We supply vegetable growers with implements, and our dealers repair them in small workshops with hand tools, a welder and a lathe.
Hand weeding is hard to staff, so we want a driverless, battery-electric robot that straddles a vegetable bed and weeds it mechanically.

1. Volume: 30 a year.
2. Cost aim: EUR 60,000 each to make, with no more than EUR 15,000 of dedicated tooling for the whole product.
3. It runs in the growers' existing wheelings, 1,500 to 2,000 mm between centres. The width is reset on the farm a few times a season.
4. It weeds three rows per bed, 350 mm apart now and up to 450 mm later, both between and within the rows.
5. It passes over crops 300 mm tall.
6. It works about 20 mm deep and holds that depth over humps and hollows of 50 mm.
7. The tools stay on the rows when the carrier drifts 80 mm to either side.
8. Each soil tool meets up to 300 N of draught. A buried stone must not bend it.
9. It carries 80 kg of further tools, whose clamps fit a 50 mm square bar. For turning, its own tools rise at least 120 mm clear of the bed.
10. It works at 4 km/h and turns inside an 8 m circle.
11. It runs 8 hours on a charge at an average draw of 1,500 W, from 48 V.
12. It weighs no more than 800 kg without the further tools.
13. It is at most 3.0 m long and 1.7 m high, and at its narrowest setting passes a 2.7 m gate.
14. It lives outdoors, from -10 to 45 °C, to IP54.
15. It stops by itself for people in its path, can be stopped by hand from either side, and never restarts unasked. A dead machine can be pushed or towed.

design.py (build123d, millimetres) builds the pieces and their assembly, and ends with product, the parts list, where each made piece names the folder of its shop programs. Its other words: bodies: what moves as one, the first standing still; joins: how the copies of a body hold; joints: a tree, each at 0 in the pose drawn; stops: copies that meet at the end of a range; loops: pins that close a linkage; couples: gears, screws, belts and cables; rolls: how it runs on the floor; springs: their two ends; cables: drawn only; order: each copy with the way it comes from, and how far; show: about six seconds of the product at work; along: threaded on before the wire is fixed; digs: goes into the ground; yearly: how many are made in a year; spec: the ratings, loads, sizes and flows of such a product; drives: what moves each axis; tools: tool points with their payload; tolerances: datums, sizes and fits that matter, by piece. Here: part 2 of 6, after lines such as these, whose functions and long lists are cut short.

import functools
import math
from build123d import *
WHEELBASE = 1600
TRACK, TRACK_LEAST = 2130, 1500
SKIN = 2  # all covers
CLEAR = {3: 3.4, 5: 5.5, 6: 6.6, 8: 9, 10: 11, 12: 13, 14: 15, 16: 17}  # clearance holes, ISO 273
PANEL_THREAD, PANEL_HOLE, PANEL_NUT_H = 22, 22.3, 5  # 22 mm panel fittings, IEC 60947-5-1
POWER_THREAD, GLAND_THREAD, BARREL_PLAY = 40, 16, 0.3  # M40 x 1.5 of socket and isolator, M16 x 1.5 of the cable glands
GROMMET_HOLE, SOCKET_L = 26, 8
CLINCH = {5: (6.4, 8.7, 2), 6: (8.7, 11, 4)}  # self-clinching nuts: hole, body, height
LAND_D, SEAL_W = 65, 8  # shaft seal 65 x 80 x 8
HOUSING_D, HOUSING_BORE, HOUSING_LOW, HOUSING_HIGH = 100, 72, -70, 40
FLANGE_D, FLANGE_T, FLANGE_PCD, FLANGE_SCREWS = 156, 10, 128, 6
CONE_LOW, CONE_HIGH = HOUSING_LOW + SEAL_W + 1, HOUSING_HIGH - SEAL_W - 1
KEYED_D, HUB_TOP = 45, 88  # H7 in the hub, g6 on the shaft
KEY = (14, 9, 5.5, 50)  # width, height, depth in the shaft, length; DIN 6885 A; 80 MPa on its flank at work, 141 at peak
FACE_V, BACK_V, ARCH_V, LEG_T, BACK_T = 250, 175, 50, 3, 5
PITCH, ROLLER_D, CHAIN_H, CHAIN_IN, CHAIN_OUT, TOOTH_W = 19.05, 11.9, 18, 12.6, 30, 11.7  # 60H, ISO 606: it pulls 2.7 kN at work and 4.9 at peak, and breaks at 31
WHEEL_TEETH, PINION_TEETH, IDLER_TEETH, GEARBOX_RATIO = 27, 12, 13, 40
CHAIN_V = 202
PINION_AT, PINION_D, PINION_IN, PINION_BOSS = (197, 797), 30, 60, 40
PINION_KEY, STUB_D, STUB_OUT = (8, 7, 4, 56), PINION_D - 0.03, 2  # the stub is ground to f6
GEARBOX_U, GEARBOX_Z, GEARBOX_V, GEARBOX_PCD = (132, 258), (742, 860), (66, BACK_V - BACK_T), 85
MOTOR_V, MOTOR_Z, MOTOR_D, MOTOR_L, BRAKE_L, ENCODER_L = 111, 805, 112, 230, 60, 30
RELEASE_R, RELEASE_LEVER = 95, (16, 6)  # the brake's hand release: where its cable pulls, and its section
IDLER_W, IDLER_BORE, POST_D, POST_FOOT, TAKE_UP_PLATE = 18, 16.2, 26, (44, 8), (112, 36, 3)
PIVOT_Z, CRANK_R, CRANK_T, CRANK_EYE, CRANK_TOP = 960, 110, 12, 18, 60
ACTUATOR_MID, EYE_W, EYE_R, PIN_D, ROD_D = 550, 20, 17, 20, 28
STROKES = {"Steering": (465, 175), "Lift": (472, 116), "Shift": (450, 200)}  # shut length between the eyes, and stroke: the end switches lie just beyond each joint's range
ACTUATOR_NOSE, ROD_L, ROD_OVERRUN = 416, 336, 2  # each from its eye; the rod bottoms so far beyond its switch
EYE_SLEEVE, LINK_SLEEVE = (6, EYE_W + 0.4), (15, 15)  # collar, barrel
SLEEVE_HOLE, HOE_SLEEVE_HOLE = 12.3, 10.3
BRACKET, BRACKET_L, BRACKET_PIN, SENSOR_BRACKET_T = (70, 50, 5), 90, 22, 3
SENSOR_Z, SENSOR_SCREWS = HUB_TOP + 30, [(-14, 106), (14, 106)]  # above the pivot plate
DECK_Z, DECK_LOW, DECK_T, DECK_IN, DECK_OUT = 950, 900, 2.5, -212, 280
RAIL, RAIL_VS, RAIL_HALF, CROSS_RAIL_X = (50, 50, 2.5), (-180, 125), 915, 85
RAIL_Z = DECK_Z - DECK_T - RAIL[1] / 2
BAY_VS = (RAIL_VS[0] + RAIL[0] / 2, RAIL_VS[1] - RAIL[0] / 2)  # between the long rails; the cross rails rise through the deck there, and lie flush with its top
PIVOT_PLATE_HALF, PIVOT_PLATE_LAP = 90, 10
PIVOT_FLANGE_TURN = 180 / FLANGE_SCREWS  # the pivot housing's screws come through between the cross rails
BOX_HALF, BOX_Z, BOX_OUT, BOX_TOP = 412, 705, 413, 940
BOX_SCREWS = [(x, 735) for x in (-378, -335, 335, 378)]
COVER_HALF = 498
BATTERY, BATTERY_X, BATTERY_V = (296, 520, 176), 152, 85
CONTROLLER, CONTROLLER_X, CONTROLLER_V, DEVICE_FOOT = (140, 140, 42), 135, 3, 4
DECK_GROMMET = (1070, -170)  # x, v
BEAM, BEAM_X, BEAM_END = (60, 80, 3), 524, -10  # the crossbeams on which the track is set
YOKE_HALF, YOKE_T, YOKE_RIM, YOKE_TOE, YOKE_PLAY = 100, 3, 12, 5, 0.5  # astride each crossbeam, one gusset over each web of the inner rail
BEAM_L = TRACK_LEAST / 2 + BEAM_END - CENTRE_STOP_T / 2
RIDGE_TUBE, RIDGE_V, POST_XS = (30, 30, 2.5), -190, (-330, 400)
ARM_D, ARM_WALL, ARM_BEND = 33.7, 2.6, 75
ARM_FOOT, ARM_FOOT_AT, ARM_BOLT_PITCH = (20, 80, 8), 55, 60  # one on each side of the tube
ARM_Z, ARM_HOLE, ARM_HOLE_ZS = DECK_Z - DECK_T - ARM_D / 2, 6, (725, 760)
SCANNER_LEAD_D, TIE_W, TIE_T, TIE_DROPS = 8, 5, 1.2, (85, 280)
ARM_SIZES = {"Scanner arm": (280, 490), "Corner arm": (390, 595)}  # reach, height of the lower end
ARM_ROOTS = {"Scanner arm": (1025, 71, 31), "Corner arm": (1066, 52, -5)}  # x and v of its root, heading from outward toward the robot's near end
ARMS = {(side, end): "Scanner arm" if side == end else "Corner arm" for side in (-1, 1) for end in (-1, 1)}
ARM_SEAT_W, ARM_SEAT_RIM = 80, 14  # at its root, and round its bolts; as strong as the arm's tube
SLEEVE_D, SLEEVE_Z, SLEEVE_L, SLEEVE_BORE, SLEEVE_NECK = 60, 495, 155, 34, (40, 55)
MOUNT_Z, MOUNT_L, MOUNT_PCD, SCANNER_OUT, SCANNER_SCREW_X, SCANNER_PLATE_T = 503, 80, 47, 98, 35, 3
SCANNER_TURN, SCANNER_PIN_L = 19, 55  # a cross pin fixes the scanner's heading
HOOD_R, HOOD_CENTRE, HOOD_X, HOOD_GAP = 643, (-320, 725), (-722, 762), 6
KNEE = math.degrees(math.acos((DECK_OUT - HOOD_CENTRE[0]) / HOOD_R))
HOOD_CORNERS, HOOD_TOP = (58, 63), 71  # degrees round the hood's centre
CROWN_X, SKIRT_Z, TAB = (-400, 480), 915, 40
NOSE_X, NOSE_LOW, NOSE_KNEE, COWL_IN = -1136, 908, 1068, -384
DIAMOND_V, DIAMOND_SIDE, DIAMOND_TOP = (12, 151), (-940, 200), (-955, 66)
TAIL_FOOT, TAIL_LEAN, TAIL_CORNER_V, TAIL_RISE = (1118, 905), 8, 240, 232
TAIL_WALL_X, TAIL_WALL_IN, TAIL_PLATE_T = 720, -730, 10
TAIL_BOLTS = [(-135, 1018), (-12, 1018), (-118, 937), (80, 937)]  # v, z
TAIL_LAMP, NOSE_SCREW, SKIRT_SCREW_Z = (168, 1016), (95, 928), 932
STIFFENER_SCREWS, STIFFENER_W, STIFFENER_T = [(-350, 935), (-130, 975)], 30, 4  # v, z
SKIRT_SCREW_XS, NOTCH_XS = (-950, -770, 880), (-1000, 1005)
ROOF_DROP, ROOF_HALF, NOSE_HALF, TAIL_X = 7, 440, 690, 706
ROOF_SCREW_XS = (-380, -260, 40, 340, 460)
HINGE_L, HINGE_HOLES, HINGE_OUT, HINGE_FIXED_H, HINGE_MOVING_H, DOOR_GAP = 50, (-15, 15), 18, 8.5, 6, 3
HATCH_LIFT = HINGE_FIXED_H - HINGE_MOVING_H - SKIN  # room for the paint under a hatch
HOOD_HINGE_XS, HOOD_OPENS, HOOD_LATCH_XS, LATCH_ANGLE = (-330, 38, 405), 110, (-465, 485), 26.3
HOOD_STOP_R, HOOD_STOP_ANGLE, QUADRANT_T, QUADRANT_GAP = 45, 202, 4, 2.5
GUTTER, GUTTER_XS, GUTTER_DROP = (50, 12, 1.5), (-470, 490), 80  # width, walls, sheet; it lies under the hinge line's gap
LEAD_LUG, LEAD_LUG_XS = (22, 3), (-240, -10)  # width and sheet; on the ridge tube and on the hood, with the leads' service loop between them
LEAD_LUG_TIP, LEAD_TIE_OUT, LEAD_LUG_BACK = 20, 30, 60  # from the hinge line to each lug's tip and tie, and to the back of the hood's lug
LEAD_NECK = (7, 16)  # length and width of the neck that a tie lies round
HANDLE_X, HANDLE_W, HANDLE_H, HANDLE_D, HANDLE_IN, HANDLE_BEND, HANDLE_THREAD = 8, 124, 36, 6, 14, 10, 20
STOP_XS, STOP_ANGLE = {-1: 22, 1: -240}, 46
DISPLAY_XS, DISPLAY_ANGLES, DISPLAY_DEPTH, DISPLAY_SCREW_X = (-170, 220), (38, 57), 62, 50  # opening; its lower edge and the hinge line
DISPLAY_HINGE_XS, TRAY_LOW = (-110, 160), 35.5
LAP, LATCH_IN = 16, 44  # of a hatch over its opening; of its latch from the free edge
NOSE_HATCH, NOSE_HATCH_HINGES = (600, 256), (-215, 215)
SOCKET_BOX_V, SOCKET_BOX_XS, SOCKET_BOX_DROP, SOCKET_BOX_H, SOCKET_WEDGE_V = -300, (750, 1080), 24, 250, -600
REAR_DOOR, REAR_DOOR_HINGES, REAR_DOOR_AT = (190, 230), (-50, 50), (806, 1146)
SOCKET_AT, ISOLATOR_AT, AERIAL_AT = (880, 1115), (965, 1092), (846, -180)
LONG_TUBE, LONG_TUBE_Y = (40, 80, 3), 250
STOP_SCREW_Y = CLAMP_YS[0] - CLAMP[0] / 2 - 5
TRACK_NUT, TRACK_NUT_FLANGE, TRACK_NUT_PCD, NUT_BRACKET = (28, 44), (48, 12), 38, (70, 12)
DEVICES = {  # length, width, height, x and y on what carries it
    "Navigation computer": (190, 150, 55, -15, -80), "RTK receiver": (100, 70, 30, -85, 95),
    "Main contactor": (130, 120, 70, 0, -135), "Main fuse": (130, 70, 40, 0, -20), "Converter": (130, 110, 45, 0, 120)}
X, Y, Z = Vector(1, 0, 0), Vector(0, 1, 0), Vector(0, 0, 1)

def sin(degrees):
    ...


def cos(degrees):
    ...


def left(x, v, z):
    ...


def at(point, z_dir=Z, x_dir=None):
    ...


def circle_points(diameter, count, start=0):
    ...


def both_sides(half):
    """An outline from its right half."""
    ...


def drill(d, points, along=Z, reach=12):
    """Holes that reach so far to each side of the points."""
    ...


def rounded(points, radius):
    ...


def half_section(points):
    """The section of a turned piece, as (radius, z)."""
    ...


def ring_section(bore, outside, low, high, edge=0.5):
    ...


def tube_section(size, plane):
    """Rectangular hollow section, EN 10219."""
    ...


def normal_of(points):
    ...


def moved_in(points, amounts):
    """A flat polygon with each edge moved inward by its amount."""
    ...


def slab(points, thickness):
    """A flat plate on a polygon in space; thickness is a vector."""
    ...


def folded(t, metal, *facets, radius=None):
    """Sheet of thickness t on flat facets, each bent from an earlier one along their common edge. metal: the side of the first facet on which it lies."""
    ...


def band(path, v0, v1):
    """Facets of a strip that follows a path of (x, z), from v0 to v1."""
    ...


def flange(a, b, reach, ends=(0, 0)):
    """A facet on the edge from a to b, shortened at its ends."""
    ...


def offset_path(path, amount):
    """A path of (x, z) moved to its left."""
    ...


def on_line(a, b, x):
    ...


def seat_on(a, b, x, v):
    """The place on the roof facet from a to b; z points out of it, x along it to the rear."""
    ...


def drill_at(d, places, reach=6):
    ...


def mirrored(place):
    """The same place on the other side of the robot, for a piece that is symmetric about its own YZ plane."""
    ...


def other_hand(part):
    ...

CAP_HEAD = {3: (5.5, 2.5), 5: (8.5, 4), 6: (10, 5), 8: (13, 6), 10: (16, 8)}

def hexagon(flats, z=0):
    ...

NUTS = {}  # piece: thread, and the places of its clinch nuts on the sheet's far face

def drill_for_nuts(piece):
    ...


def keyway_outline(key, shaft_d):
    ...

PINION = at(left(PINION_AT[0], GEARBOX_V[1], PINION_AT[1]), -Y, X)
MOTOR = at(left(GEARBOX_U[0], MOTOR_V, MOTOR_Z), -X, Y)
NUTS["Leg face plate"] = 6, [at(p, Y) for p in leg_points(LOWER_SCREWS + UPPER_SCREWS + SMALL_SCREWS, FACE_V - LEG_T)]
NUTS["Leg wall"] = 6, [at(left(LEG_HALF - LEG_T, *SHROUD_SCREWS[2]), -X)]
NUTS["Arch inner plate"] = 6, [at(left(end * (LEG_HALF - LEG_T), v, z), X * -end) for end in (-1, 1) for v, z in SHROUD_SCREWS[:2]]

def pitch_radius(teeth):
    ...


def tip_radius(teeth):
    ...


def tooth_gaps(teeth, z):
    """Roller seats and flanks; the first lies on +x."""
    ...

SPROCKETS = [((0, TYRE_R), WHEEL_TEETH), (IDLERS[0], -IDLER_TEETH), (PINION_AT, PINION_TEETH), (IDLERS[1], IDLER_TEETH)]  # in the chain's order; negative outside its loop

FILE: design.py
@functools.cache
def chain_path():
    """The sprockets' centres and radii, and the points where the chain leaves each and meets the next."""
    wheels = [(Vector(centre), pitch_radius(teeth)) for centre, teeth in SPROCKETS]
    strands = []
    for (a, r), (b, s) in zip(wheels, wheels[1:] + wheels[:1]):
        way = (b - a).normalized()
        lean = (r - s) / (b - a).length
        outward = way * lean + way.cross(Z) * math.sqrt(1 - lean ** 2)
        strands.append((a + outward * r, b + outward * s, outward))
    return wheels, strands


def chain_loop(offset):
    wheels, strands = chain_path()
    edges = []
    for k, ((centre, r), (start, end, outward)) in enumerate(zip(wheels, strands)):
        _, arrives, before = strands[k - 1]
        edges += [Edge.make_tangent_arc(arrives + before * offset, Z.cross(before), start + outward * offset), Edge.make_line(start + outward * offset, end + outward * offset)]
    return Wire(edges)


@functools.cache
def chain_rollers():
    """The rollers, link by link, with one on the wheel sprocket's +x, and the angle of a tooth gap on each sprocket."""
    wheels, strands = chain_path()
    rollers, angles, ahead = [], [], None
    for k, ((centre, r), (start, end, outward), (_, teeth)) in enumerate(zip(wheels, strands, SPROCKETS)):
        first, last = (math.degrees(math.atan2(way.Y, way.X)) for way in (strands[k - 1][2] * r, outward * r))
        step = 360 / teeth
        ahead = -first / step % 1 if ahead is None else ahead  # links to the next roller
        wrap, free = (last - first) / step % abs(teeth), (end - start).length / PITCH
        angles.append(first + ahead * step)
        while ahead < wrap + free:
            on_teeth = centre + Vector(cos(first + ahead * step), sin(first + ahead * step)) * abs(r)
            rollers.append(on_teeth if ahead < wrap else start + (end - start) * ((ahead - wrap) / free))
            ahead += 1
        ahead -= wrap + free
    return rollers, angles


def make_chain():
    """The side plates are drawn as two bands."""
    sides, rollers = Face(chain_loop(CHAIN_H / 2), [chain_loop(-CHAIN_H / 2)]), chain_rollers()[0]
    with BuildPart() as chain:
        for side in (-1, 1):
            extrude(sides.moved(Pos(0, 0, side * CHAIN_IN / 2)), (CHAIN_OUT - CHAIN_IN) / 2, dir=Z * side)
        with Locations(*rollers):
            Cylinder(ROLLER_D / 2, CHAIN_IN)
    return chain.part


IDLER_Z = CHAIN_V - BACK_V - IDLER_W / 2


def make_idler_post():
    """Stands the idler off the back plate, on its bolt."""
    r, foot, bore = POST_D / 2, POST_FOOT[0] / 2, CLEAR[16] / 2
    with BuildPart() as post:
        revolve(half_section([(bore, 0), (foot - 0.5, 0), (foot, 0.5), (foot, POST_FOOT[1]), (r, IDLER_Z), (bore, IDLER_Z)]), Axis.Z)
    return post.part


def make_take_up_plate():
    """The washer of the idler that slides; it shuts the slot at any setting."""
    with BuildPart() as plate:
        with BuildSketch():
            SlotOverall(TAKE_UP_PLATE[0], TAKE_UP_PLATE[1])
        extrude(amount=TAKE_UP_PLATE[2])
        Hole(CLEAR[16] / 2)
    return plate.part


def make_idler_sprocket():
    low, high, tip = (IDLER_W - TOOTH_W) / 2, (IDLER_W + TOOTH_W) / 2, tip_radius(IDLER_TEETH)
    with BuildPart() as sprocket:
        revolve(half_section([(10.05, 0.5), (20, 0.5), (20, low), (tip, low), (tip, high), (20, high), (20, IDLER_W - 0.5), (10.05, IDLER_W - 0.5)]), Axis.Z)
        extrude(tooth_gaps(IDLER_TEETH, high), -TOOTH_W, mode=Mode.SUBTRACT)
    return sprocket.part


OUTPUT_D, OUTPUT_L = 45, GEARBOX_V[1] - GEARBOX_V[0] - 8
CROWN_WHEEL_Z = MOTOR_V - GEARBOX_V[1] - 11


def make_gearbox():
    (u0, u1), (z0, z1), (v0, v1) = GEARBOX_U, GEARBOX_Z, GEARBOX_V
    with BuildPart() as case:
        with BuildSketch(Plane.XZ.offset(v1)):
            add(rounded([(u0, z0), (u1, z0), (u1, z1), (u0, z1)], 10))
        extrude(amount=v0 - v1)
        with Locations(PINION):
            Hole(OUTPUT_D / 2 + 0.1, OUTPUT_L + 0.2)
            with Locations((0, 0, CROWN_WHEEL_Z + 4)):
                Cylinder(50, 42, mode=Mode.SUBTRACT)
        drill_at(8, [PINION * Pos(p) for p in circle_points(GEARBOX_PCD, 4, 45)], 16)
        drill_at(21, [MOTOR], 40)
    return case.part


def make_gearbox_output():
    """Hollow shaft with its crown wheel; the teeth aren't drawn."""
    r = OUTPUT_D / 2
    with BuildPart() as output:
        revolve(half_section([(0, -OUTPUT_L), (r, -OUTPUT_L), (r, CROWN_WHEEL_Z - 14), (48, CROWN_WHEEL_Z - 14), (48, CROWN_WHEEL_Z), (r, CROWN_WHEEL_Z), (r, 0), (0, 0)]), Axis.Z)
        Hole(PINION_D / 2, PINION_IN)
        Hole(4, PINION_IN + 28)
        extrude(keyway_outline(PINION_KEY, PINION_D), -PINION_IN, mode=Mode.SUBTRACT)
    return output.part


def make_motor_stator():
    """z runs from the gearbox to the brake; the windings aren't drawn."""
    r = MOTOR_D / 2
    with BuildPart() as stator:
        revolve(half_section([(10.1, 0), (r, 0), (r, MOTOR_L), (10.1, MOTOR_L), (10.1, MOTOR_L - 22), (30.5, MOTOR_L - 22), (30.5, 22), (10.1, 22)]), Axis.Z)
        with BuildSketch(Plane.XY.offset(18)):
            with PolarLocations(r, 16):
                Rectangle(14, 12)
        extrude(amount=MOTOR_L - 36, mode=Mode.SUBTRACT)
        with Locations((0, -r - 7, 36)):  # terminal box
            Box(44, 28, 40)
    return stator.part


def make_motor_rotor():
    end = MOTOR_L + BRAKE_L + ENCODER_L - 8
    with BuildPart() as rotor:
        revolve(half_section([(0, -38), (10, -38), (10, 22.2), (30, 22.2), (30, MOTOR_L - 22.2), (10, MOTOR_L - 22.2), (10, end), (0, end)]), Axis.Z)
    return rotor.part


def make_motor_brake():
    """Its lever lifts the brake without power, so that the robot can be towed."""
    with BuildPart() as brake:
        revolve(ring_section(20.2, MOTOR_D - 4, MOTOR_L, MOTOR_L + BRAKE_L, 2), Axis.Z)
        with BuildSketch(Plane.XY.offset(MOTOR_L + BRAKE_L / 2)):
            with Locations((-(RELEASE_R + MOTOR_D / 3) / 2, 0)):
                SlotCenterToCenter(RELEASE_R - MOTOR_D / 3, RELEASE_LEVER[0])
        extrude(amount=-RELEASE_LEVER[1])
    return brake.part


def make_motor_encoder():
    low, top = MOTOR_L + BRAKE_L, MOTOR_L + BRAKE_L + ENCODER_L
    with BuildPart() as encoder:
        revolve(half_section([(10.1, low), (34, low), (34, top - 4), (30, top), (0, top), (0, top - 7), (10.1, top - 7)]), Axis.Z)
    return encoder.part


# ======== Steering and actuators

def make_steering_crank():
    with BuildPart() as crank:
        with BuildSketch(Plane.XY.offset(CRANK_TOP)):
            with BuildLine():
                lean = math.degrees(math.asin((LAND_D / 2 - CRANK_EYE) / CRANK_R))
                hub, eye = Vector(sin(lean), cos(lean)) * LAND_D / 2, Vector(CRANK_R + CRANK_EYE * sin(lean), CRANK_EYE * cos(lean))
                ThreePointArc(hub, (-LAND_D / 2, 0), (hub.X, -hub.Y))
                ThreePointArc(eye, (CRANK_R + CRANK_EYE, 0), (eye.X, -eye.Y))
                Line(hub, eye)
                Line((hub.X, -hub.Y), (eye.X, -eye.Y))
            make_face()
        extrude(amount=-CRANK_T)
        with BuildSketch(Plane.XY.offset(CONE_HIGH)):
            Circle(LAND_D / 2)
        extrude(amount=HUB_TOP - CONE_HIGH)
        Hole(KEYED_D / 2, HUB_TOP)
        revolve(half_section([(0, CONE_HIGH), (KEYED_D / 2 + 0.8, CONE_HIGH), (KEYED_D / 2 - 0.2, CONE_HIGH + 1), (0, CONE_HIGH + 1)]), Axis.Z, mode=Mode.SUBTRACT)
        extrude(keyway_outline(KEY, KEYED_D), HUB_TOP, mode=Mode.SUBTRACT)
        drill(CLEAR[12], [(CRANK_R, 0, CRANK_TOP)], reach=CRANK_T)
    return crank.part


def make_pivot_sleeve(collar, barrel):
    """Clamped by its bolt; an eye or a bush turns on the barrel."""
    r, bore, top = PIN_D / 2 - 0.03, SLEEVE_HOLE / 2, collar + barrel
    with BuildPart() as sleeve:
        revolve(half_section([(bore, 0), (14.5, 0), (15, 0.5), (15, collar), (r, collar), (r, top - 0.5), (r - 0.5, top), (bore, top)]), Axis.Z)
    return sleeve.part


def make_eye_sleeve():
    return make_pivot_sleeve(*EYE_SLEEVE)


def make_link_sleeve():
    return make_pivot_sleeve(*LINK_SLEEVE)


def make_actuator_case(use):
    """The rear eye lies at the origin, the rod leaves along +x, the motor lies on the +y side."""
    with BuildPart() as case:
        with BuildSketch():
            Circle(EYE_R)
            Rectangle(32, 2 * EYE_R, align=(Align.MIN, Align.CENTER))
        extrude(amount=EYE_W / 2, both=True)
        with BuildSketch(Plane.YZ.offset(32)):
            with Locations((34, 0)):
                SlotCenterToCenter(68, 72)
        extrude(amount=68)
        with BuildSketch(Plane.YZ.offset(100)):
            RectangleRounded(54, 54, 10)
            with PolarLocations(27, 4):
                Rectangle(6, 12, mode=Mode.SUBTRACT)
        extrude(amount=300)
        with BuildSketch(Plane.YZ.offset(ACTUATOR_NOSE)):
            RectangleRounded(58, 58, 14)
        extrude(amount=-16)
        with BuildSketch(Plane.YZ.offset(100)):
            with Locations((68, 0)):
                Circle(32)
        extrude(amount=120)
        drill(PIN_D + 0.04, [(0, 0, 0)])
        drill(ROD_D + 0.2, [(ACTUATOR_NOSE, 0, 0)], X, ACTUATOR_NOSE + ROD_L + ROD_OVERRUN - STROKES[use][0])
    return case.part


def make_actuator_rod():
    with BuildPart() as rod:
        with BuildSketch():
            Circle(EYE_R)
            Rectangle(24, 20, align=(Align.MAX, Align.CENTER))
        extrude(amount=EYE_W / 2, both=True)
        with BuildSketch(Plane.YZ.offset(-24)):
            Circle(ROD_D / 2)
        extrude(amount=24 - ROD_L)
        drill(PIN_D + 0.04, [(0, 0, 0)])
    return rod.part


def make_actuator_bracket():
    """Lies on the deck right over the outer rail; x is up, and z runs away from the actuator."""
    with BuildPart() as bracket:
        extrude(tube_section(BRACKET, Plane.XY), BRACKET_L)
        drill(CLEAR[12], [(BRACKET[0] / 2, 0, BRACKET_PIN)], X, BRACKET[2] + 1)
    return bracket.part


def make_sensor_bracket():
    """Bridges the pivot from the inner side."""
    path = [(118, 0), (84, 0), (84, SENSOR_Z), (-22, SENSOR_Z)]
    with BuildPart() as bracket:
        add(folded(SENSOR_BRACKET_T, Z, *[[(-22, a[0], a[1]), (-22, b[0], b[1]), (22, b[0], b[1]), (22, a[0], a[1])] for a, b in zip(path, path[1:])]))
        drill(PANEL_HOLE, [(0, 0, SENSOR_Z)])
        drill(CLEAR[6], SENSOR_SCREWS)
    return bracket.part


def make_panel_fitting(thread_l, profile, d=PANEL_THREAD):
    """A round bought fitting with a threaded barrel below z = 0; profile: its shape above the panel, from the rim to the axis."""
    with BuildPart() as fitting:
        revolve(half_section([(0, -thread_l), (d / 2, -thread_l), (d / 2, 0), *profile]), Axis.Z)
    return fitting.part


def make_gland():
    """Its seal closes on the cable; it is drawn at its widest."""
    with BuildPart() as gland:
        add(make_panel_fitting(9, [(9.5, 0), (9.5, 16), (6.5, 21), (0, 21)], GLAND_THREAD))
        extrude(hexagon(20), 4)
        Hole(4.1)
    return gland.part


# ======== Lines of the covers

def on_hood(angle, r=HOOD_R):
    """v and z on the hood's curve."""
    return HOOD_CENTRE[0] + r * cos(angle), HOOD_CENTRE[1] + r * sin(angle)


def hood_place(x, angle, r=HOOD_R + SKIN):
    """z points out of the left hood, y down its slope."""
    return at(left(x, *on_hood(angle, r)), left(0, cos(angle), sin(angle)), -X)


def tail_x(z):
    return TAIL_FOOT[0] + (z - TAIL_FOOT[1]) * sin(TAIL_LEAN) / cos(TAIL_LEAN)


KNEE_Z, (CROWN_V, ROOF_Z) = on_hood(KNEE)[1], on_hood(HOOD_TOP)
TAIL_OUT = Vector(cos(TAIL_LEAN), 0, -sin(TAIL_LEAN))
FAN_NIB = 9  # the narrow end of each facet of a cowl's flank


def next_corner(a, b, new, corner, boundary, length=FAN_NIB):
    """The fourth corner of a flat facet on the bend a-b: it lies on the plane with the normal boundary, so far from corner."""
    normal = (b - a).cross(new - a)
    way = normal.cross(boundary).normalized()
    return corner + way * math.copysign(length, way.dot(normal.cross(b - a)))


def rear_flank_bends():
    """Bend lines of the rear cowl's flank, from the hood's edge to the tail."""
    bends = [(left(HOOD_X[1], DECK_OUT, KNEE_Z), left(tail_x(KNEE_Z), TAIL_CORNER_V, KNEE_Z))]
    for k in range(1, 6):
        new = left(HOOD_X[1], *on_hood(KNEE + (HOOD_CORNERS[1] - KNEE) * k / 5))
        bends.append((new, next_corner(*bends[-1], new, bends[-1][1], TAIL_OUT, TAIL_RISE if k == 1 else FAN_NIB)))
    return bends


REAR_BENDS = rear_flank_bends()
ROOF = [(NOSE_X, NOSE_LOW), (NOSE_X, NOSE_KNEE), (HOOD_X[0], on_hood(HOOD_CORNERS[0])[1]), (CROWN_X[0], ROOF_Z), (CROWN_X[1], ROOF_Z),
        (HOOD_X[1], on_hood(HOOD_CORNERS[1])[1]), (REAR_BENDS[-1][1].X, REAR_BENDS[-1][1].Z)]
MIDDLE_ROOF, MIDDLE_TOP = offset_path(ROOF, -ROOF_DROP), offset_path(ROOF, SKIN - ROOF_DROP)
DIAMOND_TIP, DIAMOND_FOOT = left(NOSE_X, DIAMOND_V[0], NOSE_KNEE), left(NOSE_X, DIAMOND_V[1], KNEE_Z)
DIAMOND_PEAK = left(DIAMOND_TOP[0], DIAMOND_TOP[1], on_line(ROOF[1], ROOF[2], DIAMOND_TOP[0])[1])
DIAMOND_OUT = (DIAMOND_FOOT - DIAMOND_TIP).cross(DIAMOND_PEAK - DIAMOND_TIP).normalized()


def front_flank_bends():
    """Bend lines of the front cowl's flank, from the hood's edge to the diamond."""
    corner = left(*DIAMOND_SIDE, 0)
    corner += Z * ((DIAMOND_TIP - corner).dot(DIAMOND_OUT) / DIAMOND_OUT.Z)
    rim = [left(HOOD_X[0], *on_hood(KNEE + (HOOD_CORNERS[0] - KNEE) * k / 3)) for k in range(4)]
    bends = [(rim[0], DIAMOND_FOOT)]
    for new, on_rim in ((corner, False), (rim[1], True), (rim[2], True), (DIAMOND_PEAK + (corner - DIAMOND_PEAK).normalized() * FAN_NIB, False), (rim[3], True)):
        a, b = bends[-1]
        bends.append((new, next_corner(a, b, new, b, DIAMOND_OUT)) if on_rim else (next_corner(a, b, new, a, X), new))
    (_, before), (top, last) = bends[-2:]
    slope = Plane(seat_on(ROOF[1], ROOF[2], NOSE_X, 0)).z_dir
    bends[-1] = (top, before + (last - before) * ((top - before).dot(slope) / (last - before).dot(slope)))
    return bends


FRONT_BENDS = front_flank_bends()
SKIRTS = [((HOOD_X[0], DECK_OUT), (NOSE_X, DIAMOND_V[1])), ((HOOD_X[1], DECK_OUT), (tail_x(KNEE_Z), TAIL_CORNER_V))]  # x, v


def skirt_point(x, z):
    return left(*on_line(*SKIRTS[x > 0], x), z)


def skirt_place(x):
    way = (skirt_point(x + 1, 0) - skirt_point(x, 0)).normalized()
    return at(skirt_point(x, SKIRT_SCREW_Z), way.cross(Z), way)


def cowl_screws():
    return [skirt_place(x) for x in SKIRT_SCREW_XS] + [at(left(NOSE_X, *NOSE_SCREW), -X)]


def tail_place(v, z):
    return at(left(tail_x(z), v, z), TAIL_OUT, Y)


def fan(bends):
    return [[a, b, d, c] for (a, b), (c, d) in zip(bends, bends[1:])]


def side_lamp_place():
    facet = fan(FRONT_BENDS)[0]
    normal = normal_of(facet)
    return at(facet[0] * 0.24 + facet[1] * 0.26 + facet[2] * 0.5, normal * math.copysign(1, -normal.Y))


def arm_place(side, end):
    """On its own side's module; y runs out along the arm."""
    x, v, heading = ARM_ROOTS[ARMS[side, end]]
    return at((end * x, side * v, ARM_Z), Z, Vector(end * sin(heading), side * cos(heading), 0).cross(Z))


ARM_FOOT_X = math.sqrt(ARM_FOOT[2] * (ARM_D - ARM_FOOT[2])) + ARM_FOOT[0] / 2


def arm_bolts(root, rim=0):
    """On top of the arm's seat; with a rim, the corners round them."""
    return [root * Pos(x * (ARM_FOOT_X + rim), ARM_FOOT_AT + y * (ARM_BOLT_PITCH / 2 + rim), PIVOT_Z - ARM_Z) for x in (-1, 1) for y in (-1, 1)]


HATCH_AXIS_R = math.hypot(HOOD_R + SKIN + HINGE_FIXED_H, HINGE_OUT)
LEAF_TILT = math.degrees(HINGE_OUT / HOOD_R)


def hood_hinge(x):
    """Places of the fixed and the moving leaf; the pin lies on the hood's upper edge, and the leaves under the skins."""
    axis = hood_place(x, HOOD_TOP, HOOD_R)
    return at(axis.position, Z, -X), axis * Rot(-LEAF_TILT, 0, 0)


def hood_hinge_screws(x, moving):
    if moving:
        return [hood_place(x + along, HOOD_TOP - LEAF_TILT) for along in HINGE_HOLES]
    return [Pos(left(x + along, CROWN_V - HINGE_OUT, ROOF_Z + SKIN)) for along in HINGE_HOLES]


def display_hinge(x):
    axis, tilt = hood_place(x, DISPLAY_ANGLES[1], HATCH_AXIS_R), math.degrees(math.asin(HINGE_OUT / HATCH_AXIS_R))
    return axis * Rot(tilt, 0, 0), axis * Rot(-tilt, 0, 0)


def leaf_holes(place, moving):
    return [place * Pos(x, HINGE_OUT if moving else -HINGE_OUT, -HINGE_MOVING_H if moving else -HINGE_FIXED_H) for x in HINGE_HOLES]


def round_hood(length):
    """Degrees for a length along the hood's curve."""
    return math.degrees(length / (HOOD_R + SKIN))


DISPLAY_X = sum(DISPLAY_XS) / 2
DISPLAY_LATCH = hood_place(DISPLAY_X, DISPLAY_ANGLES[0] + round_hood(LATCH_IN - LAP), HOOD_R + 2 * SKIN + HATCH_LIFT)

DISPLAY_TRAY = hood_place(DISPLAY_X, (TRAY_LOW + DISPLAY_ANGLES[1]) / 2, HOOD_R - DISPLAY_DEPTH)
NOSE_DOOR = seat_on(MIDDLE_TOP[1], MIDDLE_TOP[2], HOOD_X[0] - 38, 0) * Rot(0, 0, 90)
COWL_SLOPE = Vector(ROOF[6][0] - ROOF[5][0], 0, ROOF[6][1] - ROOF[5][1]).normalized()
REAR_DOOR_PLACE = at(left(REAR_DOOR_AT[0], SOCKET_BOX_V - SKIN, REAR_DOOR_AT[1]), Y, COWL_SLOPE.cross(Y))


# ======== Side module

def device_screws(size):
    return -size[0] / 2 - 9, size[0] / 2 + 9


for hand, side in (("left", -1), ("right", 1)):
    NUTS[f"Deck {hand}"] = 6, [at((x, side * (CONTROLLER_V + v), DECK_Z - DECK_T), -Z) for x in (-CONTROLLER_X, CONTROLLER_X) for v in device_screws(CONTROLLER)]


def make_deck(side):
    nose, step, back = NOSE_X + 28, -45, tail_x(DECK_Z - DECK_T) - TAIL_PLATE_T / cos(TAIL_LEAN)
    top = [left(nose, DECK_IN, DECK_Z), left(nose, step - 10, DECK_Z), left(NOSE_X, step, DECK_Z), skirt_point(NOSE_X, DECK_Z), skirt_point(HOOD_X[0], DECK_Z),
           skirt_point(HOOD_X[1], DECK_Z), skirt_point(back, DECK_Z), left(back, DECK_IN, DECK_Z)]
    down = Z * (DECK_LOW - DECK_Z)
    lips = [flange(top[7], top[0], down, (8, 8)), flange(top[2], top[3], Z * (NOSE_LOW - DECK_Z), (8, 22)), flange(top[4], top[5], down, (5, 5)),
            flange(skirt_point(NOTCH_XS[0], DECK_Z), top[4], down, (0, 5)), flange(top[5], skirt_point(NOTCH_XS[1], DECK_Z), down, (5, 0))]
    bolts = [place.position for end in (-1, 1) for place in arm_bolts(arm_place(side, end))]
    with BuildPart() as deck:
        add(folded(DECK_T, -Z, top, *lips))
        with BuildSketch(Plane.XY.offset(DECK_Z)):  # openings for cables, the batteries' plugs and weight
            with Locations((0, BATTERY_POSTS[0][1] - BATTERY_V)):
                RectangleRounded(120, 70, 15)
            with Locations((-325, 30), (325, 30)):
                RectangleRounded(230, 200, 25)
            for x, width in ((BEAM_X, BEAM[0] + 24), (WHEELBASE / 2, 2 * CROSS_RAIL_X + RAIL[0] + 2)):  # cross rails rise through here to crossbeams and pivot plates
                with Locations(*[(end * x, -sum(BAY_VS) / 2) for end in (-1, 1)]):
                    RectangleRounded(width, BAY_VS[1] - BAY_VS[0] + 2, 3)
            with Locations((0, -BAY_VS[0] - NUT_BRACKET[1] / 2)):
                RectangleRounded(NUT_BRACKET[0] + 4, NUT_BRACKET[1] + 2, 2)
            with Locations((-270, -202), (270, -202)):
                RectangleRounded(300, 70, 25)
        extrude(amount=-DECK_T, mode=Mode.SUBTRACT)
        drill(GROMMET_HOLE, [left(end * DECK_GROMMET[0], DECK_GROMMET[1], DECK_Z) for end in (-1, 1)])
        drill(CLEAR[8], [(p.X, -side * p.Y, DECK_Z) for p in bolts])
        drill_for_nuts("Deck left")
        drill_at(CLEAR[6], cowl_screws())
    return deck.part


def make_deck_left():
    return make_deck(-1)


def make_deck_right():
    return other_hand(make_deck(1))


NUT_ACCESS = 12  # in a tube's other wall, for a clinch nut and its anvil


def make_tube(size, length, holes=(), ds=(NUT_ACCESS, CLINCH[6][0])):
    """A length of hollow section along z from 0; holes: their z; ds: their diameters in the -x and the +x wall."""
    with BuildPart() as tube:
        extrude(tube_section(size, Plane.XY), length)
        for side, d in zip((-1, 1), ds if holes else ()):
            drill(d, [(side * size[0] / 2, 0, z) for z in holes], X, size[2] + 1)
    return tube.part


def make_deck_rail():
    return make_tube(RAIL, 2 * RAIL_HALF)


def make_deck_cross_rail():
    return make_tube(RAIL, BAY_VS[1] - BAY_VS[0])


STOP_SCREW_AT = STOP_SCREW_Y - (TRACK / 2 + BEAM_END - BEAM_L)
NUTS["Crossbeam"] = 6, [at((BEAM[0] / 2 - BEAM[2], 0, STOP_SCREW_AT), -X)]


def make_crossbeam():
    """z runs from the inner end outward; the hole takes the track's stop screw."""
    return make_tube(BEAM, BEAM_L, [STOP_SCREW_AT])


def make_yoke_gusset():
    """Keeps the crossbeam square and spreads its twist along the rail, as the chassis warps over uneven ground; y is up from the deck."""
    with BuildPart() as yoke:
        with BuildSketch():
            add(rounded(both_sides([(YOKE_HALF, 0), (YOKE_HALF, YOKE_TOE), (BEAM[0] / 2 + YOKE_RIM, BEAM[1] + YOKE_RIM)]), 1))
            RectangleRounded(BEAM[0] + 2 * YOKE_PLAY, 2 * BEAM[1], 2 * BEAM[2] - 1, mode=Mode.SUBTRACT)
        extrude(amount=YOKE_T / 2, both=True)
    return yoke.part


RIDGE_XS = (CROWN_X[0] + 4, CROWN_X[1] - 4)
NUTS["Ridge tube"] = 6, [at((RIDGE_TUBE[0] / 2 - RIDGE_TUBE[2], 0, x - RIDGE_XS[0]), -X) for x in ROOF_SCREW_XS]


def make_ridge_tube():
    return make_tube(RIDGE_TUBE, RIDGE_XS[1] - RIDGE_XS[0], [x - RIDGE_XS[0] for x in ROOF_SCREW_XS])


def make_ridge_post():
    return make_tube(RIDGE_TUBE, ROOF_Z - RIDGE_TUBE[0] - DECK_Z)


def make_roof_post():
    return make_tube(RIDGE_TUBE, ROOF_Z - ROOF_DROP - RIDGE_TUBE[0] - DECK_Z - LONG_TUBE[1])


def make_pivot_plate():
    """Welded along both cross rails, which take the leg's moments to the long rails."""
    with BuildPart() as plate:
        with BuildSketch():
            with Locations((0, -sum(BAY_VS) / 2)):
                RectangleRounded(2 * PIVOT_PLATE_HALF, BAY_VS[1] - BAY_VS[0] + 2 * PIVOT_PLATE_LAP, PIVOT_PLATE_LAP)
        extrude(amount=DECK_Z - PIVOT_Z)
        Hole(HOUSING_D / 2 + 0.2)
        drill(10, circle_points(FLANGE_PCD, FLANGE_SCREWS, PIVOT_FLANGE_TURN))
        drill(6, SENSOR_SCREWS)
    return plate.part


def make_arm_seat(end):
    """Reaches from the pivot plate and its cross rail to the feet of the left module's arm at this end."""
    root = Pos(-end * WHEELBASE / 2, 0, -PIVOT_Z) * arm_place(-1, end)
    corners = [tuple(place.position)[:2] for place in arm_bolts(root, ARM_SEAT_RIM)]
    (outer_near, outer_far), (_, inner_far) = (corners[:2], corners[2:])[::end]
    edge = end * PIVOT_PLATE_HALF
    with BuildPart() as seat:
        with BuildSketch():
            add(rounded([(edge, ARM_SEAT_W - BAY_VS[1]), outer_near, outer_far, inner_far, (edge, -BAY_VS[1])][::-end], 6))
        extrude(amount=DECK_Z - PIVOT_Z)
        drill_at(CLEAR[8], arm_bolts(root), PIVOT_Z - DECK_Z)
    return seat.part


def make_scanner_arm_seat():
    return make_arm_seat(-1)


def make_corner_arm_seat():
    return make_arm_seat(1)


def make_tail_plate():
    """Carries the rear cowl; x runs inward, y up its slope from the cowl's foot."""
    with BuildPart() as plate:
        with BuildSketch():
            add(rounded([(-105, 8), (160, 8), (160, 136), (-10, 136), (-105, 55)], 12))
            add(rounded([(-40, 62), (105, 62), (105, 116), (38, 116), (30, 90), (-8, 90)], 8), mode=Mode.SUBTRACT)
        extrude(amount=-TAIL_PLATE_T)
        drill(10, [(-v, (z - TAIL_FOOT[1]) / cos(TAIL_LEAN), 0) for v, z in TAIL_BOLTS])
    return plate.part


def make_battery_box():
    inner, top = RAIL_VS[0], RAIL_Z - RAIL[1] / 2
    floor = [left(-BOX_HALF, inner, BOX_Z), left(BOX_HALF, inner, BOX_Z), left(BOX_HALF, BOX_OUT, BOX_Z), left(-BOX_HALF, BOX_OUT, BOX_Z)]
    end_wall = [(inner + 5, BOX_Z), (BOX_OUT - 6, BOX_Z), (BOX_OUT - 6, BOX_TOP), (DECK_OUT + 6, BOX_TOP), (DECK_OUT + 6, top - DECK_T), (inner + 5, top - DECK_T)]
    tabs = [flange(left(end * (BOX_HALF - 8), BOX_OUT, BOX_Z), left(end * 315, BOX_OUT, BOX_Z), Z * 48) for end in (-1, 1)]
    walls = [[left(end * BOX_HALF, v, z) for v, z in end_wall] for end in (-1, 1)]
    rims = [flange(wall[4], wall[5], X * math.copysign(22, wall[0].X), (100, 0)) for wall in walls]
    with BuildPart() as box:
        add(folded(DECK_T, Z, floor, flange(floor[0], floor[1], Z * (top - BOX_Z), (5, 5)), *walls, *rims, *tabs))
        with BuildSketch(Plane.XY.offset(BOX_Z)):  # lets water out and air in
            with Locations((-BATTERY_X, -BATTERY_V), (BATTERY_X, -BATTERY_V)):
                RectangleRounded(BATTERY[0] - 100, BATTERY[1] - 120, 30)
        extrude(amount=DECK_T, mode=Mode.SUBTRACT)
        drill_for_nuts("Battery box")
    return box.part


BATTERY_SCREWS = [(x, -BATTERY[1] / 2 - 15) for x in (-70, 70)]
BATTERY_POSTS = [(x, 110, BATTERY[2] + 8) for x in (-110, 110)]  # touch-proof sockets
NUTS["Battery box"] = 6, [at(left(x, BOX_OUT - DECK_T, z), Y) for x, z in BOX_SCREWS] + [
    at(left(end * BATTERY_X + x, BATTERY_V - y, BOX_Z), -Z) for end in (-1, 1) for x, y in BATTERY_SCREWS]


def make_battery():
    with BuildPart() as pack:
        with BuildSketch():
            RectangleRounded(BATTERY[0], BATTERY[1], 10)
        extrude(amount=BATTERY[2])
        with Locations((0, -BATTERY[1] / 2, 0)):
            Box(180, 28, DEVICE_FOOT, align=(Align.CENTER, Align.MAX, Align.MIN))
        drill(CLEAR[6], BATTERY_SCREWS)
        with BuildSketch(Plane.XY.offset(BATTERY[2] / 2)):  # handle
            with Locations((0, -BATTERY[1] / 2)):
                RectangleRounded(128, 96, 20)
                RectangleRounded(104, 72, 8, mode=Mode.SUBTRACT)
        extrude(amount=18)
        with Locations(*BATTERY_POSTS):
            Box(36, 44, 8, align=(Align.CENTER, Align.CENTER, Align.MAX))
    return pack.part


def sockets(size, columns, rows):
    """Keyed sockets on a unit's top; without columns, on its +x end beside the foot."""
    length, width, height = size[:3]
    if not columns:
        return [at((length / 2 + SOCKET_L, y, z), X) for z in (22, 45) for y in (-60, -32, 32, 60)]
    return [Pos(length * ((i + 0.5) / columns - 0.5), width * ((j + 0.5) / rows - 0.5), height + SOCKET_L) for j in range(rows) for i in range(columns)]


SOCKETS = {"Motor controller": sockets(CONTROLLER, 2, 3), **{name: sockets(size, *grid) for (name, size), grid in zip(DEVICES.items(), ((0, 0), (3, 1), (4, 3), (4, 2), (2, 1)))}}


def make_device(name, screw):
    """A bought electric unit with a foot at each end."""
    length, width, height = DEVICES.get(name, CONTROLLER)[:3]
    with BuildPart() as device:
        with BuildSketch():
            RectangleRounded(length, width, 5)
        extrude(amount=height)
        Box(length + 34, 26, DEVICE_FOOT, align=(Align.CENTER, Align.CENTER, Align.MIN))
        drill(CLEAR[screw], [(x, 0, 0) for x in device_screws((length,))])
        with Locations(*SOCKETS[name]):
            Cylinder(9, SOCKET_L, align=(Align.CENTER, Align.CENTER, Align.MAX))
    return device.part


def make_side_cover():
    half, low, back = BOX_HALF + 8, BOX_Z - 3, DECK_OUT + 4
    face = [left(-half, BOX_OUT, low), left(half, BOX_OUT, low), left(half, BOX_OUT, BOX_TOP), left(-half, BOX_OUT, BOX_TOP)]
    top = [left(x, v, BOX_TOP) for x, v in both_sides([(half - 3, BOX_OUT), (COVER_HALF - 1, 306), (COVER_HALF - 1, back)])]
    ends = []
    for end in (-1, 1):
        path = [left(end * half, BOX_OUT, low), left(end * COVER_HALF, 308, low), left(end * COVER_HALF, back, low)]
        ends += [flange(a, b, Z * (BOX_TOP - 4 - low)) for a, b in zip(path, path[1:])]
    with BuildPart() as cover:
        add(folded(SKIN, -Y, face, top, *ends))
        drill(CLEAR[6], [left(x, BOX_OUT, z) for x, z in BOX_SCREWS], Y)
    return cover.part


def make_arm(reach, low):
    with BuildPart() as arm:
        with BuildLine():
            FilletPolyline((0, 0, 0), (0, reach, 0), (0, reach, low - ARM_Z), radius=ARM_BEND)
        with BuildSketch(Plane.XZ):
            Circle(ARM_D / 2)
            Circle(ARM_D / 2 - ARM_WALL, mode=Mode.SUBTRACT)
        sweep()
    return arm.part


SCANNER_FOOT = Pos(0, ARM_SIZES["Scanner arm"][0], MOUNT_Z - ARM_Z) * Rot(0, 0, -SCANNER_TURN)
SCANNER_PIN = at((0, 0, MOUNT_L / 2), X)


def make_scanner_arm():
    with BuildPart() as arm:
        add(make_arm(*ARM_SIZES["Scanner arm"]))
        drill_at(ARM_HOLE, [SCANNER_FOOT * SCANNER_PIN], ARM_D)
    return arm.part


def make_corner_arm():
    reach, low = ARM_SIZES["Corner arm"]
    with BuildPart() as arm:
        add(make_arm(reach, low))
        drill(ARM_HOLE, [(-ARM_D / 2, reach, z - ARM_Z) for z in ARM_HOLE_ZS], X, 2 * ARM_WALL)
    return arm.part


LEAD_ASIDE = (ARM_D + SCANNER_LEAD_D) / 2 + 0.3


def make_cable_tie():
    """Round an arm, and the scanner's lead on its +x side."""
    with BuildPart() as tie:
        for wall, mode in ((TIE_T, Mode.ADD), (0, Mode.SUBTRACT)):
            tube, lead = ARM_D / 2 + wall, SCANNER_LEAD_D / 2 + 0.3 + wall
            lean = math.degrees(math.asin((tube - lead) / LEAD_ASIDE))
            a, b = Vector(sin(lean), cos(lean)) * tube, Vector(LEAD_ASIDE + lead * sin(lean), lead * cos(lean))
            with BuildSketch():
                with BuildLine():
                    ThreePointArc(a, (-tube, 0), (a.X, -a.Y))
                    ThreePointArc(b, (LEAD_ASIDE + lead, 0), (b.X, -b.Y))
                    Line(a, b)
                    Line((a.X, -a.Y), (b.X, -b.Y))
                make_face()
            extrude(amount=TIE_W / 2, both=True, mode=mode)
        with Locations((-ARM_D / 2 - TIE_T / 2, 0, 0)):
            Box(6, 6, TIE_W + 2, align=(Align.MAX, Align.CENTER, Align.CENTER))
    return tie.part


def make_arm_foot():
    return make_clamp_bar(ARM_FOOT, 8, ARM_BOLT_PITCH / 2)


def make_arm_sleeve():
    r, bore, floor = SLEEVE_D / 2, SLEEVE_BORE / 2, ARM_SIZES["Corner arm"][1] - SLEEVE_Z
    neck, top = SLEEVE_NECK[0] / 2, SLEEVE_L + SLEEVE_NECK[1]
    with BuildPart() as sleeve:
        revolve(half_section([(12.5, 0), (r - 2, 0), (r, 2), (r, SLEEVE_L - 3), (r - 3, SLEEVE_L), (neck, SLEEVE_L), (neck, top - 0.5), (neck - 0.5, top),
                              (bore + 1, top), (bore, top - 1), (bore, floor), (12.5, floor)]), Axis.Z)
        drill(8, [(0, -r, SLEEVE_L - 30)], Y, r - 5)
    return sleeve.part


def make_scanner_mount():
    with BuildPart() as mount:
        revolve(ring_section(SLEEVE_BORE, SLEEVE_D, 0, MOUNT_L), Axis.Z)
        drill(5, [(x, y, z) for x, y in circle_points(MOUNT_PCD, 2) for z in (0, MOUNT_L)], reach=12)
        drill(8, [(0, -SLEEVE_D / 2, MOUNT_L / 2)], Y, SLEEVE_D / 2 - 5)
        drill_at(ARM_HOLE, [SCANNER_PIN], SLEEVE_D)
    return mount.part


def make_scanner_plate():
    with BuildPart() as plate:
        with BuildSketch():
            with Locations((0, SCANNER_OUT / 2)):
                SlotCenterToCenter(SCANNER_OUT, SLEEVE_D + 4, rotation=90)
            with Locations((0, SCANNER_OUT)):
                Circle(68)
        extrude(amount=SCANNER_PLATE_T)
        Hole(SLEEVE_BORE / 2 + 0.25)
        drill(CLEAR[5], circle_points(MOUNT_PCD, 2) + [(x, SCANNER_OUT) for x in (-SCANNER_SCREW_X, SCANNER_SCREW_X)])
        drill(12, [(0, SCANNER_OUT - 35)])
    return plate.part


def make_scanner():
    with BuildPart() as scanner:
        revolve(ring_section(20, 122, 0, 28, 2), Axis.Z)
        drill(5, [(x, 0, 0) for x in (-SCANNER_SCREW_X, SCANNER_SCREW_X)], reach=10)
    return scanner.part


def make_scanner_window():
    with BuildPart() as window:
        revolve(half_section([(0, 28), (56, 28), (60, MOUNT_L - 8), (56, MOUNT_L - 3), (0, MOUNT_L - 3)]), Axis.Z)
    return window.part


# ======== Cowls, hoods and skins

def crown_tab(end, inner):
    """The top of a cowl: its facet beside the hood, and the tab that lies on the ridge tube."""
    (x, z), crown = ROOF[2 + 3 * end], CROWN_X[end]
    edge, tab = CROWN_V - HOOD_GAP, crown + (TAB if end == 0 else -TAB)
    facet = [left(x, inner, z), left(x, on_hood(HOOD_CORNERS[end])[0] - HOOD_GAP, z), left(crown, edge, ROOF_Z), left(crown, inner, ROOF_Z)]
    return facet, band([(crown, ROOF_Z), (tab, ROOF_Z)], inner, edge)[0]


def make_front_cowl_left():
    knee, (top, peak) = left(NOSE_X, COWL_IN, NOSE_KNEE), FRONT_BENDS[-1]
    face = [knee, DIAMOND_TIP, DIAMOND_FOOT, skirt_point(NOSE_X, NOSE_LOW), left(NOSE_X, COWL_IN, NOSE_LOW)]
    slope = [knee, DIAMOND_TIP, peak, top, left(top.X, COWL_IN, top.Z)]
    with BuildPart() as cowl:
        add(folded(SKIN, Z, slope, face, *crown_tab(0, COWL_IN)))
        drill(CLEAR[6], [left(NOSE_X, *NOSE_SCREW)], X)
        drill(CLEAR[5], [left(NOSE_X, v, z) for v, z in STIFFENER_SCREWS], X)
        drill(CLEAR[6], [left(ROOF_SCREW_XS[0], RIDGE_V, ROOF_Z)])
    return cowl.part


def make_front_cowl_right():
    return other_hand(make_front_cowl_left())


def make_cowl_stiffener():
    """Steadies the cowl's face where it stands out beyond the deck."""
    half = math.dist(*STIFFENER_SCREWS) / 2
    return make_clamp_bar((STIFFENER_W, 2 * half + STIFFENER_W, STIFFENER_T), 5, half)


def make_flank(bends, end):
    skirt = flange(bends[0][0], skirt_point(NOTCH_XS[end], KNEE_Z), Z * (SKIRT_Z - KNEE_Z))
    with BuildPart() as flank:
        add(folded(SKIN, -Y, *fan(bends), skirt))
        drill_at(CLEAR[6], [skirt_place(x) for x in SKIRT_SCREW_XS if (x > 0) == end])
        if end == 0:
            drill_at(PANEL_HOLE, [side_lamp_place()])
    return flank.part


def make_front_flank_left():
    return make_flank(FRONT_BENDS, 0)


def make_front_flank_right():
    return other_hand(make_front_flank_left())


def make_rear_flank_left():
    return make_flank(REAR_BENDS, 1)


def make_rear_flank_right():
    return other_hand(make_rear_flank_left())


DIAMOND = at(DIAMOND_TIP, DIAMOND_OUT, DIAMOND_PEAK - DIAMOND_TIP)


def make_cowl_diamond():
    corners = [(DIAMOND.inverse() * Pos(p)).position for p in [DIAMOND_TIP] + [b for _, b in FRONT_BENDS]]
    with BuildPart() as diamond:
        with BuildSketch():
            Polygon(*[(p.X, p.Y) for p in moved_in(corners, [0.03] * len(corners))], align=None)
        extrude(amount=SKIN)
    return diamond.part


def make_rear_cowl_left():
    (top, corner), foot = REAR_BENDS[-1], TAIL_FOOT[1]
    inner = left(corner.X, DECK_IN, corner.Z)
    notch = [left(tail_x(z), v, z) for v, z in ((150, KNEE_Z), (150, foot), (DECK_IN, foot))]
    with BuildPart() as cowl:
        add(folded(SKIN, Z, [top, corner, inner, left(top.X, DECK_IN, top.Z)], [b for _, b in REAR_BENDS[::-1]] + notch + [inner], *crown_tab(1, DECK_IN)))
        drill_at(CLEAR[10], [tail_place(v, z) for v, z in TAIL_BOLTS])
        drill_at(PANEL_HOLE, [tail_place(*TAIL_LAMP), seat_on(ROOF[5], ROOF[6], *AERIAL_AT)])
        drill(CLEAR[6], [left(ROOF_SCREW_XS[-1], RIDGE_V, ROOF_Z)])
    return cowl.part


def make_rear_cowl_right():
    with BuildPart() as cowl:
        add(other_hand(make_rear_cowl_left()))
        with Locations(mirrored(seat_on(ROOF[5], ROOF[6], *AERIAL_AT))):  # no aerial on this side
            Cylinder(PANEL_HOLE / 2 + 1, SKIN, align=(Align.CENTER, Align.CENTER, Align.MIN))
    return cowl.part


def make_tail_wall(fittings=()):
    front = on_line(ROOF[4], ROOF[5], TAIL_WALL_X)
    side = [left(x, DECK_IN, z) for x, z in ((TAIL_WALL_X, TAIL_FOOT[1]), TAIL_FOOT, ROOF[6], ROOF[5], (TAIL_WALL_X, front[1] - 1))]
    with BuildPart() as wall:
        add(folded(SKIN, Y, side, flange(side[0], side[-1], left(0, TAIL_WALL_IN - DECK_IN, 0))))
        if fittings:
            drill(POWER_THREAD + BARREL_PLAY, [left(x, DECK_IN, z) for x, z in fittings], Y)
            drill_at(CLEAR[6], [mirrored(place) for place in SOCKET_BOX_SCREWS])
    return wall.part


def make_tail_wall_left():
    return make_tail_wall()


def make_tail_wall_right():
    return other_hand(make_tail_wall([SOCKET_AT, ISOLATOR_AT]))


SOCKET_BOX_PLAN = [(SOCKET_BOX_XS[1], DECK_IN - SKIN), (SOCKET_BOX_XS[1], SOCKET_BOX_V), (SOCKET_BOX_XS[0], SOCKET_BOX_V), (TAIL_WALL_X + SKIN, SOCKET_WEDGE_V)]


def socket_box_point(x, v, down=0):
    """On the right module."""
    return Vector(x, v, on_line(ROOF[5], ROOF[6], x)[1] - SOCKET_BOX_DROP - down)


SOCKET_BOX_SCREWS = [at(socket_box_point(x, v, down), way) for down in (50, SOCKET_BOX_H - 40)
                     for x, v, way in ((SOCKET_BOX_XS[1] + 19, DECK_IN - 2 * SKIN, -Y), (TAIL_WALL_X + 2 * SKIN, SOCKET_WEDGE_V - 20, X))]


def door_opening(door, size, hinges):
    """Cuts a hatch's opening, and the holes for its fixed leaves."""
    with Locations(door * Pos(0, 8, 0)):
        with Locations((0, (DOOR_GAP + size[1] - LAP - 8) / 2, 0)):
            add(extrude(rounded(both_sides([(size[0] / 2 - LAP, y * (DOOR_GAP + size[1] - LAP - 8) / 2) for y in (-1, 1)]), 8), 4, both=True, mode=Mode.PRIVATE), mode=Mode.SUBTRACT)
    drill_at(CLEAR[5], [hole for x in hinges for hole in leaf_holes(door * Pos(x, 0, HINGE_FIXED_H), False)])


def make_socket_box():
    walls = [flange(socket_box_point(*a), socket_box_point(*b), -Z * SOCKET_BOX_H) for a, b in zip(SOCKET_BOX_PLAN, SOCKET_BOX_PLAN[1:])]
    feet = [flange(walls[0][0], walls[0][3], X * 32, (14, 6)), flange(walls[2][1], walls[2][2], -Y * 36, (10, 10))]
    with BuildPart() as box:
        add(folded(SKIN, -Y, walls[1], walls[0], walls[2], *feet))
        drill_at(CLEAR[6], SOCKET_BOX_SCREWS)
        door_opening(mirrored(REAR_DOOR_PLACE), REAR_DOOR, REAR_DOOR_HINGES)
    return box.part


def make_socket_box_lid():
    corners = [socket_box_point(x, v) for x, v in SOCKET_BOX_PLAN + [(TAIL_WALL_X + SKIN, DECK_IN - SKIN)]]
    with BuildPart() as lid:
        add(slab(moved_in(corners, [0.6, 0.05, 0.8, 0.6, 0.3]), COWL_SLOPE.cross(Y) * SKIN))
        drill(14, corners[1:], COWL_SLOPE.cross(Y))  # clear of the bends; the holes drain the box
    return lid.part


def make_hatch(size, hinges):
    with BuildPart() as hatch:
        with BuildSketch(Plane.XY.offset(HATCH_LIFT)):
            with Locations((0, DOOR_GAP)):
                RectangleRounded(*size, 6, align=(Align.CENTER, Align.MIN))
        extrude(amount=SKIN)
        drill(PANEL_HOLE, [(0, DOOR_GAP + size[1] - LATCH_IN)])
        drill_at(CLEAR[5], [hole for x in hinges for hole in leaf_holes(Pos(x, 0, HINGE_FIXED_H), True)])
    return hatch.part


def make_nose_hatch():
    return make_hatch(NOSE_HATCH, NOSE_HATCH_HINGES)


def make_rear_door():
    return make_hatch(REAR_DOOR, REAR_DOOR_HINGES)


def hood_sector(x, inner, outer, low, high):
    """A section of the hood's curve between two radii and two angles."""
    point = lambda angle, r: (-on_hood(angle, r)[0], on_hood(angle, r)[1])
    with BuildSketch(Plane.YZ.offset(x)) as sector:
        with BuildLine():
            for r in (inner, outer):
                ThreePointArc(point(low, r), point((low + high) / 2, r), point(high, r))
            for angle in (low, high):
                Line(point(angle, inner), point(angle, outer))
        make_face()
    return sector.sketch


HOOD_FLAT = 16  # stays flat between the skirt's bend and the rolled part
ROLL_START = KNEE + round_hood(HOOD_FLAT)
HOOD_ENDS = (HOOD_X[0] + HOOD_GAP, HOOD_X[1] - HOOD_GAP)


def hood_corner(end):
    """The plane that clips an upper corner of the hood; z points away from the hood."""
    a, b = left(HOOD_X[end], *on_hood(HOOD_CORNERS[end])), left(CROWN_X[end], CROWN_V, ROOF_Z)
    middle = (HOOD_CORNERS[end] + HOOD_TOP) / 2
    normal = (b - a).cross(left(0, cos(middle), sin(middle))).normalized()
    return at(a, normal * math.copysign(1, normal.Y), b - a)


def clip_corner(end, beyond=0):
    with Locations(hood_corner(end) * Pos(0, 0, beyond)):
        Box(1000, 400, 300, align=(Align.CENTER, Align.CENTER, Align.MIN), mode=Mode.SUBTRACT)


def make_hood(side):
    roll = left(0, *on_hood(ROLL_START))
    slope = left(0, sin(ROLL_START), -cos(ROLL_START))
    knee = roll + slope * ((-DECK_OUT - roll.Y) / slope.Y)
    flat = flange(knee + X * HOOD_ENDS[0], knee + X * HOOD_ENDS[1], roll - knee)
    skirts = [flange(knee + X * x, knee + X * math.copysign(COVER_HALF + 6, x), Z * (SKIRT_Z - knee.Z)) for x in HOOD_ENDS]
    with BuildPart() as hood:
        extrude(hood_sector(HOOD_ENDS[0], HOOD_R, HOOD_R + SKIN, ROLL_START, HOOD_TOP), HOOD_ENDS[1] - HOOD_ENDS[0], dir=X)
        add(folded(SKIN, -Y, flat, *skirts))
        for end in (0, 1):
            clip_corner(end)
        drill_at(PANEL_HOLE, [hood_place(x, LATCH_ANGLE) for x in HOOD_LATCH_XS] + [hood_place(STOP_XS[side], STOP_ANGLE)])
        drill_at(CLEAR[6], [hood_place(HANDLE_X + end * HANDLE_W / 2, LATCH_ANGLE) for end in (-1, 1)])
        drill_at(CLEAR[5], [screw for x in HOOD_HINGE_XS for screw in hood_hinge_screws(x, True)])
        for x in HOOD_HINGE_XS:  # notches for the knuckles
            extrude(hood_sector(x - HINGE_L / 2 - 1, HOOD_R - 5, HOOD_R + 5, HOOD_TOP - round_hood(7), HOOD_TOP + 1), HINGE_L + 2, dir=X, mode=Mode.SUBTRACT)
        if side > 0:
            extrude(hood_sector(DISPLAY_XS[0], HOOD_R - 5, HOOD_R + 5, DISPLAY_ANGLES[0], DISPLAY_ANGLES[1] - round_hood(8)), DISPLAY_XS[1] - DISPLAY_XS[0], dir=X, mode=Mode.SUBTRACT)
            drill_at(CLEAR[5], [hole for x in DISPLAY_HINGE_XS for hole in leaf_holes(display_hinge(x)[0], False)])
    return hood.part


def make_hood_left():
    return make_hood(-1)


def make_hood_right():
    return other_hand(make_hood(1))


def make_hood_rib():
    with BuildPart() as rib:
        extrude(hood_sector(0, HOOD_R - 26, HOOD_R, 27, 60), SKIN / 2, both=True)
    return rib.part


HINGE_PLANE = Plane(origin=left(0, CROWN_V, ROOF_Z), x_dir=-Y, z_dir=-X)  # about the left hood's hinge line: x outward, y up
HOOD_STOP = Vector(cos(HOOD_STOP_ANGLE), sin(HOOD_STOP_ANGLE)) * HOOD_STOP_R


def make_hinge_rib():
    """Its tail carries the screw that stops the hood."""
    with BuildPart() as rib:
        extrude(hood_sector(0, HOOD_R - 26, HOOD_R, 37, HOOD_TOP - 1), QUADRANT_T / 2, both=True)
        with BuildSketch(HINGE_PLANE):
            add(rounded([(24, -12), (8, -6), (-53, -5), (-53, -29), (14, -29)], 5))
        extrude(amount=QUADRANT_T / 2, both=True)
        drill(CLEAR[8], [HINGE_PLANE.from_local_coords(HOOD_STOP)], X)
    return rib.part


def make_hood_quadrant():
    """Welded round the ridge tube; the screw's head runs in the slot, whose end stops the open hood, and its foot carries the gutter."""
    tube, play = RIDGE_V + RIDGE_TUBE[0] / 2 - CROWN_V, math.degrees(1 / HOOD_STOP_R)
    foot = [(8, -65), (8, -GUTTER_DROP), (-14, -GUTTER_DROP), (-14, -65)]
    with BuildPart() as quadrant:
        with BuildSketch(HINGE_PLANE):
            add(rounded([(tube, 0), (-8, 0), (4, -9), (60, -30), (46, -52), *foot, (tube - 28, -50), (tube - 28, -RIDGE_TUBE[0]), (tube, -RIDGE_TUBE[0])], 3))
            SlotArc(Edge.make_circle(HOOD_STOP_R, start_angle=HOOD_STOP_ANGLE, end_angle=HOOD_STOP_ANGLE + HOOD_OPENS - play), CAP_HEAD[8][0] + 2, mode=Mode.SUBTRACT)
        extrude(amount=QUADRANT_T / 2, both=True)
    return quadrant.part


def make_hood_gutter():
    """Leads the rain from the hinge line past batteries and controllers, and out at both ends."""
    (width, wall, t), half = GUTTER, (GUTTER_XS[1] - GUTTER_XS[0]) / 2
    floor = [Vector(x, y, 0) for x, y in both_sides([(half, -width / 2), (half, width / 2)])]
    with BuildPart() as gutter:
        add(folded(t, -Z, floor, flange(floor[1], floor[2], Z * wall), flange(floor[3], floor[0], Z * wall)))
    return gutter.part


LEAD_DROP = RIDGE_TUBE[0] + LEAD_LUG[0] / 2  # below the hinge line

def cut_neck(out):
    """Two notches keep the tie on a lug."""
    with BuildSketch(HINGE_PLANE) as notches:
        with Locations(*[(out * LEAD_TIE_OUT, edge * LEAD_NECK[1] - LEAD_DROP) for edge in (-1, 1)]):
            RectangleRounded(LEAD_NECK[0], LEAD_NECK[1], 1)
    extrude(notches.sketch, LEAD_LUG[1], both=True, mode=Mode.SUBTRACT)
